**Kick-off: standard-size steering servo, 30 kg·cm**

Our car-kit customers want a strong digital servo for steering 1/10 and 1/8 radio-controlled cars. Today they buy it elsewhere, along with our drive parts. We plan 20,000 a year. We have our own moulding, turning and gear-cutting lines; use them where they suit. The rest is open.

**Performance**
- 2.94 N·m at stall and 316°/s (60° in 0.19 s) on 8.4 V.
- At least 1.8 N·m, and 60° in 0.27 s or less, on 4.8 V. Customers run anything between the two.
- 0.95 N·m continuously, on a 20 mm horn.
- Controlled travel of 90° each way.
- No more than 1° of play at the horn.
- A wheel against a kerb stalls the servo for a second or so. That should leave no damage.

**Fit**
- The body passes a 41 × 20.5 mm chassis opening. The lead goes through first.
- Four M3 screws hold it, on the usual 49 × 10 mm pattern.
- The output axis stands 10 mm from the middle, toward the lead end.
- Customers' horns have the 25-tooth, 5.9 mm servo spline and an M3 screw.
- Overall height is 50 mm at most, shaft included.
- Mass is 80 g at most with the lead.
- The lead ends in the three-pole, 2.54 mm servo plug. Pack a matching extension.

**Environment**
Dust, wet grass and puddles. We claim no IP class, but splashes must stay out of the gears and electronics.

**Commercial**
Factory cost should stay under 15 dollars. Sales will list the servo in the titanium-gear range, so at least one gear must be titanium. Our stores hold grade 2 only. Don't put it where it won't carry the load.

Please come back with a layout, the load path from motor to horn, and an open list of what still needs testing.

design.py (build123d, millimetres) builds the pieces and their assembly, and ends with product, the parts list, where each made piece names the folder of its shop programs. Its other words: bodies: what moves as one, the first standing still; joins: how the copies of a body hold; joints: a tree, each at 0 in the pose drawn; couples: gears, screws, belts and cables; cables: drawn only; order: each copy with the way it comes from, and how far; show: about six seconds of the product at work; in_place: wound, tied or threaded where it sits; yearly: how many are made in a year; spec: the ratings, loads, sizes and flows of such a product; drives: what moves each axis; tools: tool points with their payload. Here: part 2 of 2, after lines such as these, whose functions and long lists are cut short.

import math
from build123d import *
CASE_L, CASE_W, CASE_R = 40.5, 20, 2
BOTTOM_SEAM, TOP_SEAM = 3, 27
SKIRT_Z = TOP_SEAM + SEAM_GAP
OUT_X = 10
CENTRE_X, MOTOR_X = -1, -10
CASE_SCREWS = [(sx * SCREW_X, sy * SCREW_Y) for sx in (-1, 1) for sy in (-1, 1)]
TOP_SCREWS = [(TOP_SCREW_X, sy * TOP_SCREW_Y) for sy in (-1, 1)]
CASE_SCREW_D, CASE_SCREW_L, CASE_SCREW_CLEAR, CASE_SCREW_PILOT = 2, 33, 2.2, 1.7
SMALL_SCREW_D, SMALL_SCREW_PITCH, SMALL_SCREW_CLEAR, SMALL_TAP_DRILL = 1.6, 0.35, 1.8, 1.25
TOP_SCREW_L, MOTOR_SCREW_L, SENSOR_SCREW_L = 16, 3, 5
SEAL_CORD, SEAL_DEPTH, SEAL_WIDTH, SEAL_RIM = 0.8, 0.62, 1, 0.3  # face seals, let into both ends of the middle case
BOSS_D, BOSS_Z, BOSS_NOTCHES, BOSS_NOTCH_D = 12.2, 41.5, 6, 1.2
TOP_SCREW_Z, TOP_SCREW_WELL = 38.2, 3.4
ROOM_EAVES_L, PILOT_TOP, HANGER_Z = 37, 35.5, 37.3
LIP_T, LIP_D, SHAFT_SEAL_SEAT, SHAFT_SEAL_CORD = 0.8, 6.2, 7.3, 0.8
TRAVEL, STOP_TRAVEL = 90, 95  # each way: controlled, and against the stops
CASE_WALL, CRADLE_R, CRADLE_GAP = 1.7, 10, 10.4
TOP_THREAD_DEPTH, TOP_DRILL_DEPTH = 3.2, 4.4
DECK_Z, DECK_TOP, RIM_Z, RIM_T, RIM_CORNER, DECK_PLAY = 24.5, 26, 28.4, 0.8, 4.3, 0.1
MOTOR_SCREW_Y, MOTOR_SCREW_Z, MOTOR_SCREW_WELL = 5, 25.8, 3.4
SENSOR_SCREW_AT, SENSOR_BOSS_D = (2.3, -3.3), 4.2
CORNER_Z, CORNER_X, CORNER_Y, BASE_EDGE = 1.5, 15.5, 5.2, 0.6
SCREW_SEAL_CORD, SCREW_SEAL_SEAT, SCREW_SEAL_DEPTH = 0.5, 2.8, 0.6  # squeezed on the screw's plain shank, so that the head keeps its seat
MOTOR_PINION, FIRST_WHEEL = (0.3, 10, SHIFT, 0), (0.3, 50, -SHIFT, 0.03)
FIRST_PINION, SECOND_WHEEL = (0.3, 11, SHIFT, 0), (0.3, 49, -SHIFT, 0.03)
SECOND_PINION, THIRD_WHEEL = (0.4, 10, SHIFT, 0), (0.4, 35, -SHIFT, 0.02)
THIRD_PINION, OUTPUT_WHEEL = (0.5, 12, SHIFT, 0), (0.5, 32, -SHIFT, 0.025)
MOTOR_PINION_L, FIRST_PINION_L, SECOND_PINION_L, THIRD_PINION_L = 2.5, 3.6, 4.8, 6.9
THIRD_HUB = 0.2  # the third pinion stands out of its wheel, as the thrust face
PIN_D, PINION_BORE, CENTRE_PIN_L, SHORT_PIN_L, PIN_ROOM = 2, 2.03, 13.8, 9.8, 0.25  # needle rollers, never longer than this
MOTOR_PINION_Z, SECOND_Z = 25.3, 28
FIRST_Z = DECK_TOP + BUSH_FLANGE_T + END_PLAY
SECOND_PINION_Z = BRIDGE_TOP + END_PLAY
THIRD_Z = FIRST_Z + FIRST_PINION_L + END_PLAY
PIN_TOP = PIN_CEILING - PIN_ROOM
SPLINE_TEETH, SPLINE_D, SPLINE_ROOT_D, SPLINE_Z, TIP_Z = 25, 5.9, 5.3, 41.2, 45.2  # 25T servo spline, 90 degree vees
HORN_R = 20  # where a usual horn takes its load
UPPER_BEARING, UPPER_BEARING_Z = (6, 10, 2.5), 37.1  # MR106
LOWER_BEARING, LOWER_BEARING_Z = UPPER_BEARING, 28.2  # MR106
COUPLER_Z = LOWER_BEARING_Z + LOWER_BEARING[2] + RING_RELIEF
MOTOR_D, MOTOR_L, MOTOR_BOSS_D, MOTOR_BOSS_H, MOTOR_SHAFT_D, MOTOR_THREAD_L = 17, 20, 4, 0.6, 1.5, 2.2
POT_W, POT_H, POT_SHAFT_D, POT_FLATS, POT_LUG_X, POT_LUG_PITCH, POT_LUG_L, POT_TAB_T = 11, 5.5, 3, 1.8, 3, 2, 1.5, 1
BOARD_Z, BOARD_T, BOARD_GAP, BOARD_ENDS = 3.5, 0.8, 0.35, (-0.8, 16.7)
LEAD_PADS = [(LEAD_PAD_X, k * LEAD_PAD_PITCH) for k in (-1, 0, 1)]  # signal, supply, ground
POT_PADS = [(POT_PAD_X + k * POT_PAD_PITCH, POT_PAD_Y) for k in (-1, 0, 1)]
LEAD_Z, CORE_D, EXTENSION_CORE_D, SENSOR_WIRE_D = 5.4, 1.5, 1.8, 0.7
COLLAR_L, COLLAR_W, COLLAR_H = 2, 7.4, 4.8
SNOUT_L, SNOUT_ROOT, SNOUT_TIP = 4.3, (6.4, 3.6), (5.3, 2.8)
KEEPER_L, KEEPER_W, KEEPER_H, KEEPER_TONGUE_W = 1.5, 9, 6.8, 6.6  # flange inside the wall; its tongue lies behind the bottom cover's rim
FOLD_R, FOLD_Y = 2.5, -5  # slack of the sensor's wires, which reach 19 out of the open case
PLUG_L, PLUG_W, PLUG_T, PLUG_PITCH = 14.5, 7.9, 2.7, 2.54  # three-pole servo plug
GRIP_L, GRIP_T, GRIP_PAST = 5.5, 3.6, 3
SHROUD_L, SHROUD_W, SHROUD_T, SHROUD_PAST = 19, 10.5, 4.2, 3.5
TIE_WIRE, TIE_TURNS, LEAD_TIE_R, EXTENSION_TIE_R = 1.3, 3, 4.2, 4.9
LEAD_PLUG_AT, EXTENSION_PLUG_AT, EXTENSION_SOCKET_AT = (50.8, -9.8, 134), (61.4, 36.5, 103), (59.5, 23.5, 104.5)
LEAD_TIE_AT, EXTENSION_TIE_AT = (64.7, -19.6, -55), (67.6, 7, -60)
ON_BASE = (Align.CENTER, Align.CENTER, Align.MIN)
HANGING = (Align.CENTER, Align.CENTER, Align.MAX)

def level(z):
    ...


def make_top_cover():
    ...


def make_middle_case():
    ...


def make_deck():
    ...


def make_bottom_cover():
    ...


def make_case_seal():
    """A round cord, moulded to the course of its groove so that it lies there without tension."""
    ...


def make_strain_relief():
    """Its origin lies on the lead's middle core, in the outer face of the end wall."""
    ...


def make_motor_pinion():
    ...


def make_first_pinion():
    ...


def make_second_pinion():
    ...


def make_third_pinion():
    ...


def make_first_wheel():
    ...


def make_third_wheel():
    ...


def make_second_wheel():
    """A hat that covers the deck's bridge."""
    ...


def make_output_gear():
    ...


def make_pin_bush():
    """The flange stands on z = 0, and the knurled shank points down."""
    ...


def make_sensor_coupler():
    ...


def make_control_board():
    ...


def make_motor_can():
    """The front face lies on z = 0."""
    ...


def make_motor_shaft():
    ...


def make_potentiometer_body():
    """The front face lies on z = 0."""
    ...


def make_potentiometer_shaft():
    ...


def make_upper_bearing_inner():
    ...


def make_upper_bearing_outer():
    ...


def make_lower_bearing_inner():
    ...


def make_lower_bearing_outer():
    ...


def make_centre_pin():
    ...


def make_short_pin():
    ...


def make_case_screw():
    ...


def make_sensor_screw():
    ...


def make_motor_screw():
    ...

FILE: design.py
def make_top_screw():
    with BuildPart() as screw:
        Cylinder(1.5, SMALL_SCREW_D, align=ON_BASE)
        chamfer(screw.edges().sort_by(Axis.Z)[-1], 0.15)
        Cylinder(SMALL_SCREW_D / 2, TOP_SCREW_L, align=HANGING)
        chamfer(screw.edges().sort_by(Axis.Z)[0], 0.2)
        with BuildSketch(level(SMALL_SCREW_D)):
            RegularPolygon(0.75, 6, major_radius=False)
        extrude(amount=-0.9, mode=Mode.SUBTRACT)
    return screw.part


def o_ring(bore, cord):
    with BuildPart() as ring:
        Torus((bore + cord) / 2, cord / 2)
    return ring.part


def make_shaft_seal():
    return o_ring(UPPER_BEARING[0], SHAFT_SEAL_CORD)


def make_screw_seal():
    return o_ring(CASE_SCREW_D, SCREW_SEAL_CORD)


def plug_housing():
    """A three-pole servo plug on edge: the wires enter at x = 0, and two bevels key it."""
    with BuildPart(mode=Mode.PRIVATE) as plug:
        with BuildSketch(Plane.YZ) as section:
            Rectangle(PLUG_T, PLUG_W)
            chamfer(section.vertices().group_by(Axis.X)[0], 0.5)
        extrude(amount=PLUG_L)
        with Locations(*[(0, 0, k * PLUG_PITCH) for k in (-1, 0, 1)]):
            with Locations((PLUG_L, 0, 0)):
                Box(12, 0.9, 0.9, mode=Mode.SUBTRACT)
            with Locations((PLUG_L / 2, PLUG_T / 2, 0)):
                Box(5, 0.8, 1.5, mode=Mode.SUBTRACT)
            Box(6, 2.1, 2.1, mode=Mode.SUBTRACT)
    return plug.part


def make_extension_plug():
    housing = plug_housing()
    with BuildPart() as plug:
        add(housing)
    return plug.part


def make_lead_plug():
    housing = plug_housing()
    with BuildPart() as plug:
        with Locations((GRIP_PAST, 0, 0)):
            add(housing)
        # Grip sleeve over the rear end
        with BuildSketch(Plane.YZ):
            RectangleRounded(GRIP_T, PLUG_W + 0.2, 0.3)
            Rectangle(2.1, 2 * PLUG_PITCH + 2.1, mode=Mode.SUBTRACT)
        extrude(amount=GRIP_L)
    return plug.part


def make_extension_socket():
    """Its key is the plugs' mirror image, so that each pole of a plug that faces it meets the same core."""
    housing = plug_housing()
    with BuildPart() as socket:
        with BuildSketch(Plane.YZ.offset(SHROUD_PAST)):
            RectangleRounded(SHROUD_T, SHROUD_W, 0.4)
        extrude(amount=SHROUD_L)
        with BuildSketch(Plane.YZ.offset(PLUG_L)) as mouth:
            Rectangle(PLUG_T + 0.2, PLUG_W + 0.2)
            chamfer(mouth.vertices().group_by(Axis.X)[-1], 0.5)
        extrude(amount=SHROUD_L, mode=Mode.SUBTRACT)
        add(housing, rotation=(180, 0, 0))
        with Locations(*[(PLUG_L, 0, k * PLUG_PITCH) for k in (-1, 0, 1)]):
            Box(6, 0.64, 0.64, align=(Align.MIN, Align.CENTER, Align.CENTER))
    return socket.part


def twist_tie(radius, hand, stub, tail):
    """Coated wire wound round a bundle that runs along Z; one end stands off straight, the other is bent over."""
    pitch, steps = TIE_WIRE + 0.1, 10
    coil = [Vector(radius, 0, pitch * (k / steps - TIE_TURNS / 2)).rotate(Axis.Z, hand * 360 * k / steps) for k in range(steps * TIE_TURNS + 1)]
    with BuildPart() as tie:
        with BuildLine():
            course = Spline(coil[0] - Vector(0, hand * stub, 0), coil[0] - Vector(0, hand * stub / 2, 0), *coil, *[coil[-1] + Vector(step) for step in tail])
        with BuildSketch(Plane(course @ 0, z_dir=course % 0)):
            Circle(TIE_WIRE / 2)
        sweep(path=course)
    return tie.part


def make_lead_tie():
    return twist_tie(LEAD_TIE_R, -1, 6, [(-0.9, -2.8, 0.8), (-3.8, -4.9, 1.8), (-6.6, -4.6, 2.4), (-7.8, -2.6, 2.2)])


def make_extension_tie():
    return twist_tie(EXTENSION_TIE_R, 1, 2, [(-0.4, 2.5, 0.8), (-2, 5, 2), (-4.8, 5.6, 2.6)])


LYING = Location((0, 0, CASE_W / 2), (90, 0, 0))
FLIPPED = Rot(180, 0, 0)


def place(x, y, z, turn=0):
    return LYING * Location((x, y, z), (0, 0, turn))


def on_table(at, height):
    return Location((at[0], at[1], height), (0, 0, at[2]))


if __name__ == "__main__":
    pin_bush, case_seal, screw_seal = make_pin_bush(), make_case_seal(), make_screw_seal()
    case_screw, top_screw, motor_screw = make_case_screw(), make_top_screw(), make_motor_screw()
    third_top = THIRD_Z + THIRD_PINION_L
    # Each gear is turned so that its teeth stand in the gaps of the next
    third_turn = 180 / THIRD_PINION[1]
    second_turn = -third_turn * THIRD_WHEEL[1] / SECOND_PINION[1]
    first_turn = -second_turn * SECOND_WHEEL[1] / FIRST_PINION[1]
    rotor_turn = (180 - first_turn * FIRST_WHEEL[1]) / MOTOR_PINION[1]
    assembly = Compound(children=[
        LYING * make_middle_case(),  # Middle case-1
        LYING * make_deck(),  # Deck-1
        LYING * make_top_cover(),  # Top cover-1
        LYING * make_bottom_cover(),  # Bottom cover-1
        place(CASE_L / 2, 0, LEAD_Z) * make_strain_relief(),  # Strain relief-1
        place(0, 0, BOARD_Z) * make_control_board(),  # Control board-1
        place(MOTOR_X, 0, DECK_Z) * make_motor_can(),  # Motor can-1
        place(MOTOR_X, 0, DECK_Z, rotor_turn) * make_motor_shaft(),  # Motor shaft-1
        place(MOTOR_X, 0, MOTOR_PINION_Z, rotor_turn) * make_motor_pinion(),  # Motor pinion-1
        place(CENTRE_X, 0, FIRST_Z, first_turn) * make_first_wheel(),  # First wheel-1
        place(CENTRE_X, 0, FIRST_Z, first_turn) * make_first_pinion(),  # First pinion-1
        place(MOTOR_X, 0, SECOND_Z, second_turn) * make_second_wheel(),  # Second wheel-1
        place(MOTOR_X, 0, SECOND_PINION_Z, second_turn) * make_second_pinion(),  # Second pinion-1
        place(CENTRE_X, 0, third_top - THIRD_HUB, third_turn) * FLIPPED * make_third_wheel(),  # Third wheel-1
        place(CENTRE_X, 0, third_top, third_turn) * FLIPPED * make_third_pinion(),  # Third pinion-1
        place(OUT_X, 0, 0) * make_output_gear(),  # Output gear-1
        place(OUT_X, 0, COUPLER_Z) * make_sensor_coupler(),  # Sensor coupler-1
        place(OUT_X, 0, DECK_Z) * make_potentiometer_body(),  # Potentiometer body-1
        place(OUT_X, 0, DECK_Z) * make_potentiometer_shaft(),  # Potentiometer shaft-1
        place(OUT_X, 0, LOWER_BEARING_Z) * make_lower_bearing_inner(),  # Lower bearing inner-1
        place(OUT_X, 0, LOWER_BEARING_Z) * make_lower_bearing_outer(),  # Lower bearing outer-1
        place(OUT_X, 0, UPPER_BEARING_Z) * make_upper_bearing_inner(),  # Upper bearing inner-1
        place(OUT_X, 0, UPPER_BEARING_Z) * make_upper_bearing_outer(),  # Upper bearing outer-1
        place(CENTRE_X, 0, PIN_TOP - CENTRE_PIN_L) * make_centre_pin(),  # Centre pin-1
        place(MOTOR_X, 0, PIN_TOP - SHORT_PIN_L) * make_short_pin(),  # Short pin-1
        place(CENTRE_X, 0, DECK_TOP) * pin_bush,  # Pin bush-1
        *[place(x, 0, HANGER_Z) * FLIPPED * pin_bush for x in (CENTRE_X, MOTOR_X)],  # Pin bush
        place(OUT_X, 0, BOSS_Z - LIP_T - SHAFT_SEAL_CORD / 2) * make_shaft_seal(),  # Shaft seal-1
        *[place(0, 0, z) * case_seal for z in (SKIRT_Z - SEAL_DEPTH / 2, BOTTOM_SEAM + SEAL_DEPTH / 2)],  # Case seal
        *[place(x, y, CORNER_Z + SCREW_SEAL_DEPTH / 2) * screw_seal for x, y in CASE_SCREWS],  # Screw seal
        *[place(x, y, CORNER_Z) * FLIPPED * case_screw for x, y in CASE_SCREWS],  # Case screw
        *[place(x, y, TOP_SCREW_Z) * top_screw for x, y in TOP_SCREWS],  # Top screw
        *[place(MOTOR_X, k * MOTOR_SCREW_Y, MOTOR_SCREW_Z) * motor_screw for k in (-1, 1)],  # Motor screw
        place(*SENSOR_SCREW_AT, DECK_Z - POT_H) * FLIPPED * make_sensor_screw(),  # Sensor screw-1
        on_table(LEAD_PLUG_AT, PLUG_W / 2 + 0.1) * make_lead_plug(),  # Lead plug-1
        on_table(EXTENSION_PLUG_AT, PLUG_W / 2) * make_extension_plug(),  # Extension plug-1
        on_table(EXTENSION_SOCKET_AT, SHROUD_W / 2) * make_extension_socket(),  # Extension socket-1
        on_table(LEAD_TIE_AT, LEAD_TIE_R + TIE_WIRE / 2) * Rot(0, 90, 180) * make_lead_tie(),  # Lead tie-1
        on_table(EXTENSION_TIE_AT, EXTENSION_TIE_R + TIE_WIRE / 2) * Rot(0, 90, 180) * make_extension_tie(),  # Extension tie-1
    ])


def spot(x, y, z):
    return [x, -z, y + CASE_W / 2]


UP, DOWN, ALONG, ACROSS, BACK = [0, -1, 0], [0, 1, 0], [1, 0, 0], [0, 0, 1], [0, 0, -1]

LEAD_COURSE = [(31, -6, 9.6), (35.5, -7.5, 9.4), (42.7, -11.7, 7.8), (48, -13.8, 6.9), (54.8, -15.7, 5.8), (59.6, -17.9, 5), (62.6, -21, 5),
               (65.2, -25.8, 4), (66.7, -31, 3.1), (68.1, -36.5, 2.5), (70.3, -40.2, 2.4), (74, -41.5, 2.4), (77.2, -38.6, 2.4), (77.8, -32.5, 2.4),
               (75.6, -26.8, 3), (70.5, -22.2, 4.4), (66.6, -18.2, 5), (63.3, -13.4, 4.8), (58.7, -5.7, 3.8), (53.8, 3.2, 2.8), (49.6, 7.2, 2.4),
               (45.8, 6.4, 2.4), (45.3, 2.2, 2.4), (48.8, -2.8, 2.6), (53.6, -7.9, 3.4), (61, -13.8, 4.8), (65.3, -19.1, 5), (69.5, -23.5, 4.4),
               (74.1, -27.6, 3), (76.1, -32.6, 2.4), (75.7, -37.8, 2.4), (73.8, -39.7, 2.4), (71.5, -38.9, 2.4), (69.8, -35.8, 2.5), (68.4, -30.4, 3.1),
               (66.7, -25, 4), (63.9, -20.1, 5), (60.2, -16, 4.9), (55.5, -13.2, 4.5)]
EXTENSION_COURSE = [(63.3, 28, 4.6), (66.3, 17.5, 5.6), (70.5, 8.5, 6), (74.3, 5.5, 5.2), (79, 4.5, 4), (84.6, 1.9, 3.2), (87.8, -2.9, 3), (86.6, -7, 3),
                    (81.7, -8.7, 3), (75.5, -6.6, 3.8), (69.5, -0.8, 5.4), (65.3, 5.5, 6), (60.3, 14, 5.4), (54.3, 23.5, 4.4), (49.3, 33.7, 3.4),
                    (45.6, 42.5, 3), (46.4, 47, 3), (49.8, 45.3, 3), (52.2, 36, 3.4), (55.8, 25.5, 4.4), (62, 15, 5.4), (67, 6.5, 6), (71, 0.5, 5.4),
                    (76.5, -4.8, 3.8), (81.6, -6.6, 3), (85, -5.6, 3), (85.7, -3, 3), (83.4, 0.3, 3.2), (78.4, 2.6, 4), (73, 3.9, 5.2), (68.8, 7.5, 6),
                    (63.5, 16, 5.6)]


def contact(at, height, pole, depth=2):
    """Where a core enters a plug, and the way in."""
    way = [math.cos(math.radians(at[2])), math.sin(math.radians(at[2])), 0]
    return [[at[0] + depth * way[0], at[1] + depth * way[1], height + pole * PLUG_PITCH], way]


def laid(first, course, rise, last):
    """One core of a ribbon on edge: its fixed first points, the course raised by rise, and its last point."""
    points = [first[-1][0], *[[x, y, z + rise] for x, y, z in course], last[0]]
    ways = [list((Vector(b) - Vector(a)).normalized() + (Vector(c) - Vector(b)).normalized()) for a, b, c in zip(points, points[1:], points[2:])]
    return [["case", point, way] for point, way in [*first, *zip(points[1:], ways), last]]


def lead_core(pole):
    inside = [[spot(*LEAD_PADS[pole + 1], BOARD_Z + BOARD_T + CORE_D / 2), ALONG]]
    relief = [[spot(CASE_L / 2 + x, pole * CORE_D, LEAD_Z), ALONG] for x in (-CASE_WALL - KEEPER_L, COLLAR_L + SNOUT_L)]
    return laid(inside + relief, LEAD_COURSE, pole * CORE_D, contact(LEAD_PLUG_AT, PLUG_W / 2 + 0.1, pole))


def extension_core(pole):
    point, way = contact(EXTENSION_PLUG_AT, PLUG_W / 2, pole)
    return laid([[point, [-v for v in way]]], EXTENSION_COURSE, pole * EXTENSION_CORE_D, contact(EXTENSION_SOCKET_AT, SHROUD_W / 2, pole))


def sensor_wire(pole):
    """From its lug, folded once across the bay, to its pad."""
    x, lug_z, (pad_x, pad_y) = OUT_X + pole * POT_LUG_PITCH, DECK_Z - POT_H - POT_LUG_L, POT_PADS[pole + 1]
    out_z, back_z = lug_z - FOLD_R, lug_z - 3 * FOLD_R
    course = [(x, POT_LUG_X, lug_z, DOWN), (x, POT_LUG_X - FOLD_R, out_z, BACK), (x, FOLD_Y, out_z, BACK), (x, FOLD_Y - FOLD_R, out_z - FOLD_R, DOWN),
              (x, FOLD_Y, back_z, ACROSS), (pad_x, pad_y - FOLD_R, back_z, ACROSS), (pad_x, pad_y, back_z - FOLD_R, DOWN), (pad_x, pad_y, BOARD_Z + BOARD_T, DOWN)]
    return [["case", spot(*point), way] for *point, way in course]


def made(folder, material, finish):
    return {"folder": folder, "material": material, "finish": finish}


def put(copies, way, travel=20):
    return {"put": copies, "from": way, "travel": travel}


def numbered(piece, count):
    return [f"{piece}-{k + 1}" for k in range(count)]


def mesh(follows, drive, follower, driver, between):
    return {"follows": follows, "drive": drive, "ratio": -driver[1] / follower[1], "between": between}


NYLON = "PA6-GF30"
# Sold as titanium gears. Grade 2, the only titanium to be had, bears the first wheel's 120 MPa; the slower gears are case-hardened steel
TITANIUM = "titanium grade 2"
# At stall the steel wheels' roots take about 620 MPa, the pinions' 1000 and the flanks 2100; at the rated torque 200, 320 and 1200
GEAR_STEEL = "case-hardening steel 16MnCr5"
MOTOR = {"bought": "brushed DC motor 17 x 20, plastic brush cap, knurled shaft 1.5, 6 V, 11500 rpm, stall 20 mN m at 4.3 A", "material": "steel", "finish": "zinc steel"}
POTENTIOMETER = {"bought": "servo potentiometer 11 mm with fixing tab, 5k linear, 220 degrees between stops, flatted shaft 3", "material": "PBT", "finish": "black plastic"}
BEARING = {"bought": "ball bearing MR106 6 x 10 x 2.5", "material": "bearing steel 100Cr6", "finish": "ground steel"}
# Gauge -4/-6 leaves 0.035 of play in the pinions, of which hardening and the wheel's press take 0.005
NEEDLE = {"material": "bearing steel 100Cr6, 60 HRC", "finish": "ground steel"}
PLASTICS_SCREW = {"material": "steel", "finish": "blackened steel"}
RUBBER = {"material": "rubber NBR", "finish": "black rubber"}
CONNECTOR = {"material": "PA6", "finish": "black plastic"}
TIE = {"material": "PVC", "finish": "black plastic", "flexible": True}  # the PVC coats a soft steel wire

product = {
    "name": "Standard-size digital servo, 30 kg cm",
    "yearly": 20000,
    "pieces": {
        "Top cover": made("top_cover", NYLON, "#1b1c1f plastic"),
        "Middle case": {**made("middle_case", "aluminium 6063-T6", "black anodised"),
                        "threads": [{"male": False, "d": SMALL_SCREW_D, "pitch": SMALL_SCREW_PITCH, "from": [x, y, DECK_Z], "to": [x, y, DECK_Z - TOP_THREAD_DEPTH]}
                                    for x, y in TOP_SCREWS]},
        "Deck": made("deck", NYLON, "#1b1c1f plastic"),
        "Bottom cover": made("bottom_cover", NYLON, "#1b1c1f plastic"),
        "Strain relief": made("strain_relief", "rubber NBR", "black rubber"),
        "Case seal": made("case_seal", "rubber NBR", "black rubber"),
        "Control board": made("control_board", "FR4", "green"),
        "Motor pinion": made("motor_pinion", "brass C360", "brass"),
        "First wheel": made("first_wheel", TITANIUM, "titanium"),
        "First pinion": made("first_pinion", GEAR_STEEL, "steel"),
        "Second wheel": made("second_wheel", GEAR_STEEL, "steel"),
        "Second pinion": made("second_pinion", GEAR_STEEL, "steel"),
        "Third wheel": made("third_wheel", GEAR_STEEL, "steel"),
        "Third pinion": made("third_pinion", GEAR_STEEL, "steel"),
        "Output gear": made("output_gear", GEAR_STEEL, "nickel"),
        "Pin bush": made("pin_bush", "brass C360", "brass"),
        "Sensor coupler": made("sensor_coupler", "acetal (POM)", "white plastic"),
        # The armature turns with the shaft, but is weighed with the can
        "Motor can": {**MOTOR, "grams": 19.5,
                      "threads": [{"male": False, "d": SMALL_SCREW_D, "pitch": SMALL_SCREW_PITCH, "from": [0, k * MOTOR_SCREW_Y, 0],
                                   "to": [0, k * MOTOR_SCREW_Y, -MOTOR_THREAD_L]} for k in (-1, 1)]},
        "Motor shaft": {**MOTOR, "finish": "ground steel", "grams": 0.35},
        "Potentiometer body": {**POTENTIOMETER, "grams": 1.1},
        "Potentiometer shaft": {**POTENTIOMETER, "grams": 0.15},
        "Upper bearing inner": {**BEARING, "grams": 0.18},
        "Upper bearing outer": {**BEARING, "grams": 0.4},
        "Lower bearing inner": {**BEARING, "grams": 0.18},
        "Lower bearing outer": {**BEARING, "grams": 0.4},
        "Centre pin": {"bought": f"needle roller 2 x {CENTRE_PIN_L}, DIN 5402, gauge -4/-6", **NEEDLE, "grams": 0.34},
        "Short pin": {"bought": f"needle roller 2 x {SHORT_PIN_L}, DIN 5402, gauge -4/-6", **NEEDLE, "grams": 0.24},
        "Case screw": {"bought": f"thread-forming screw for plastics 2 x {CASE_SCREW_L}, pan head, cross recess", **PLASTICS_SCREW, "grams": 0.85,
                       "threads": [{"male": True, "d": CASE_SCREW_D, "pitch": -0.6, "from": [0, 0, 10 - CASE_SCREW_L], "to": [0, 0, -CASE_SCREW_L]}]},
        "Sensor screw": {"bought": f"thread-forming screw for plastics 2 x {SENSOR_SCREW_L}, pan head, cross recess", **PLASTICS_SCREW, "grams": 0.2,
                         "threads": [{"male": True, "d": CASE_SCREW_D, "pitch": -0.6, "from": [0, 0, 0], "to": [0, 0, -SENSOR_SCREW_L]}]},
        "Top screw": {"bought": f"ISO4762 M1.6x{TOP_SCREW_L}", "finish": "blackened steel"},
        "Motor screw": {"bought": f"ISO7045 M1.6x{MOTOR_SCREW_L}"},
        "Shaft seal": {"bought": "ORING 6x0.8", **RUBBER},
        "Screw seal": {"bought": "ORING 2x0.5", **RUBBER},
        "Lead plug": {"bought": "servo plug JR, 3 poles, 2.54 mm, 3 A, with grip sleeve", **CONNECTOR, "grams": 0.6},
        "Extension plug": {"bought": "servo plug JR, 3 poles, 2.54 mm, 3 A", **CONNECTOR, "grams": 0.5},
        "Extension socket": {"bought": "servo socket JR, 3 poles, 2.54 mm, 3 A, shrouded", **CONNECTOR, "grams": 1},
        "Lead tie": {"bought": "twist tie, coated wire 1.3 x 100", **TIE, "grams": 0.3},
        "Extension tie": {"bought": "twist tie, coated wire 1.3 x 100", **TIE, "grams": 0.3},
    },
    "bodies": {
        "case": ["Middle case-1"],
        "output": ["Output gear-1", "Sensor coupler-1", "Potentiometer shaft-1", "Upper bearing inner-1", "Lower bearing outer-1"],
        "third gear": ["Third wheel-1", "Third pinion-1"],
        "second gear": ["Second wheel-1", "Second pinion-1"],
        "first gear": ["First wheel-1", "First pinion-1"],
        "rotor": ["Motor shaft-1", "Motor pinion-1"],
    },
    # The centre pin is a push fit in its bushes, shut in by deck and cover; the sensor's shaft is keyed in the coupler by its flats
    "joins": [
        ["Motor pinion-1", "Motor shaft-1", "press"],
        ["First pinion-1", "First wheel-1", "press"],
        ["Second pinion-1", "Second wheel-1", "press"],
        ["Third pinion-1", "Third wheel-1", "press"],
        ["Sensor coupler-1", "Output gear-1", "press"],
        ["Lower bearing outer-1", "Output gear-1", "press"],
        ["Upper bearing outer-1", "Top cover-1", "press"],
        # The inner rings are push fits, with the shaft's end play behind the lower one
        ["Upper bearing inner-1", "Output gear-1", "press"],
        ["Lower bearing inner-1", "Deck-1", "press"],
        ["Pin bush-1", "Deck-1", "press"],
        ["Pin bush-2", "Top cover-1", "press"],
        ["Pin bush-3", "Top cover-1", "press"],
        ["Short pin-1", "Deck-1", "press"],
        ["Deck-1", "Middle case-1", "press"],
        ["Deck-1", "Top cover-1", "press"],
        ["Potentiometer body-1", "Deck-1", "snap"],
        ["Control board-1", "Motor can-1", "solder"],
    ],
    "joints": [
        {"name": "output", "type": "hinge", "on": "case", "moves": "output", "at": spot(OUT_X, 0, UPPER_BEARING_Z), "axis": UP, "range": [-TRAVEL, TRAVEL]},
        {"name": "third gear", "type": "hinge", "on": "case", "moves": "third gear", "at": spot(CENTRE_X, 0, THIRD_Z), "axis": UP},
        {"name": "second gear", "type": "hinge", "on": "case", "moves": "second gear", "at": spot(MOTOR_X, 0, SECOND_PINION_Z), "axis": UP},
        {"name": "first gear", "type": "hinge", "on": "case", "moves": "first gear", "at": spot(CENTRE_X, 0, FIRST_Z), "axis": UP},
        {"name": "rotor", "type": "hinge", "on": "case", "moves": "rotor", "at": spot(MOTOR_X, 0, DECK_Z), "axis": UP},
    ],
    "couples": [
        mesh("third gear", "output", THIRD_PINION, OUTPUT_WHEEL, ["Third pinion-1", "Output gear-1"]),
        mesh("second gear", "third gear", SECOND_PINION, THIRD_WHEEL, ["Second pinion-1", "Third wheel-1"]),
        mesh("first gear", "second gear", FIRST_PINION, SECOND_WHEEL, ["First pinion-1", "Second wheel-1"]),
        mesh("rotor", "first gear", MOTOR_PINION, FIRST_WHEEL, ["Motor pinion-1", "First wheel-1"]),
    ],
    # On 8.4 V the controller holds the motor to 19 mN m and 11000 rpm; it cuts a stall after 2 s
    "drives": [{"joint": "output", "by": ["Motor can-1", "Motor shaft-1"], "rated": 0.95, "peak": 2.94, "speed": 316, "brake": False}],
    # The load hangs on the user's horn, which isn't part of the servo; 4.8 kg takes the continuous torque, and 15 kg stalls it
    "tools": [{"on": "Output gear-1", "at": spot(OUT_X + HORN_R, 0, TIP_Z), "payload_kg": 4.8}],
    # Supply: 4.8 to 8.4 V, 3.1 A at stall, from the receiver by the lead's middle core and ground core (22 AWG); it feeds the board's MOSFET bridge.
    # Logic: 3.3 V, 10 mA, from the board's regulator, for the controller and the potentiometer.
    # Motor: 4.1 A at stall, pulsed and braked by the bridge; its two tags are soldered into the board.
    # Supply sensing: a divider on the board, read by the controller's converter; the supply and the shaft's speed set the longest pulse.
    # Potentiometer: three wires to the board (3.3 V, wiper, ground), read by the controller's converter.
    # Command and programming: the lead's third core. There is no stop button: taking the supply away stops the drive.
    "cables": [
        *[{"d": CORE_D, "finish": "black plastic", "through": lead_core(pole)} for pole in (-1, 0, 1)],
        *[{"d": EXTENSION_CORE_D, "finish": "black plastic", "through": extension_core(pole)} for pole in (-1, 0, 1)],
        *[{"d": SENSOR_WIRE_D, "finish": f"{colour} plastic", "through": sensor_wire(pole)} for pole, colour in ((-1, "red"), (0, "white"), (1, "black"))],
    ],
    # Teeth and pins are greased. The M1.6 screws go in with thread locker; top screws are seated with 65 N and case screws with 90 N, 14 MPa under their heads.
    # Each pinion is clocked to its wheel by the press's toothed nest. The sensor is turned to its neutral before the output gear goes on.
    # Lead and sensor wires are soldered to the board outside the case; the motor's tags are soldered from below once the board lies on its seats.
    "order": [
        {"put": ["Middle case-1"]},
        {"group": "motor", "steps": [{"put": ["Motor can-1", "Motor shaft-1"]}, put(["Motor pinion-1"], UP)]},
        {"group": "deck", "steps": [
            {"put": ["Deck-1"]}, put(["Pin bush-1"], UP), put(["Short pin-1"], UP), put(["@motor"], DOWN), put(numbered("Motor screw", 2), UP),
            put(["Potentiometer body-1", "Potentiometer shaft-1"], DOWN), put(["Sensor screw-1"], DOWN)]},
        put(["@deck"], UP, 30),
        {"group": "first gear", "steps": [{"put": ["First wheel-1"]}, put(["First pinion-1"], UP)]},
        {"put": ["@first gear"], "path": [[0.4, 0, 0], [0, -20, 0]]},
        put(["Centre pin-1"], UP),
        {"group": "second gear", "steps": [{"put": ["Second wheel-1"]}, put(["Second pinion-1"], UP)]},
        put(["@second gear"], UP),
        {"group": "output", "steps": [
            {"put": ["Output gear-1"]}, put(["Sensor coupler-1"], DOWN), put(["Lower bearing inner-1", "Lower bearing outer-1"], DOWN)]},
        put(["@output"], UP),
        {"group": "third gear", "steps": [{"put": ["Third wheel-1"]}, put(["Third pinion-1"], DOWN)]},
        put(["@third gear"], UP),
        {"group": "top", "steps": [
            {"put": ["Top cover-1"]}, put(["Pin bush-2", "Pin bush-3"], DOWN), put(["Shaft seal-1"], DOWN),
            put(["Upper bearing inner-1", "Upper bearing outer-1"], DOWN)]},
        put(["Case seal-1"], UP),
        put(["@top"], UP, 25),
        put(numbered("Top screw", 2), UP, 30),
        put(["Control board-1"], DOWN),
        put(["Strain relief-1"], DOWN),
        put(["Case seal-2"], DOWN),
        put(["Bottom cover-1"], DOWN),
        put(numbered("Screw seal", 4), DOWN),
        put(numbered("Case screw", 4), DOWN, 40),
        put(["Lead plug-1", "Extension plug-1", "Extension socket-1"], [0, 0, 1]),
        {"put": ["Lead tie-1", "Extension tie-1"], "in_place": "wound"},
    ],
    "show": [
        {"move": {"output": TRAVEL}, "seconds": 1.2},
        {"move": {"output": -TRAVEL}, "seconds": 2},
        {"move": {"output": 30}, "seconds": 1.2},
        {"move": {"output": -30}, "seconds": 0.8},
        {"move": {"output": 0}, "seconds": 0.8},
    ],
    "spec": {
        "grams": 73,  # the servo with its lead; the extension's plug and socket add 1.5
        "volts": 8.4,
        "mates": [["Output gear-1", "M3"]],
        "loads": [{"joint": "output", "newton_metres": 2.94}],
    },
}
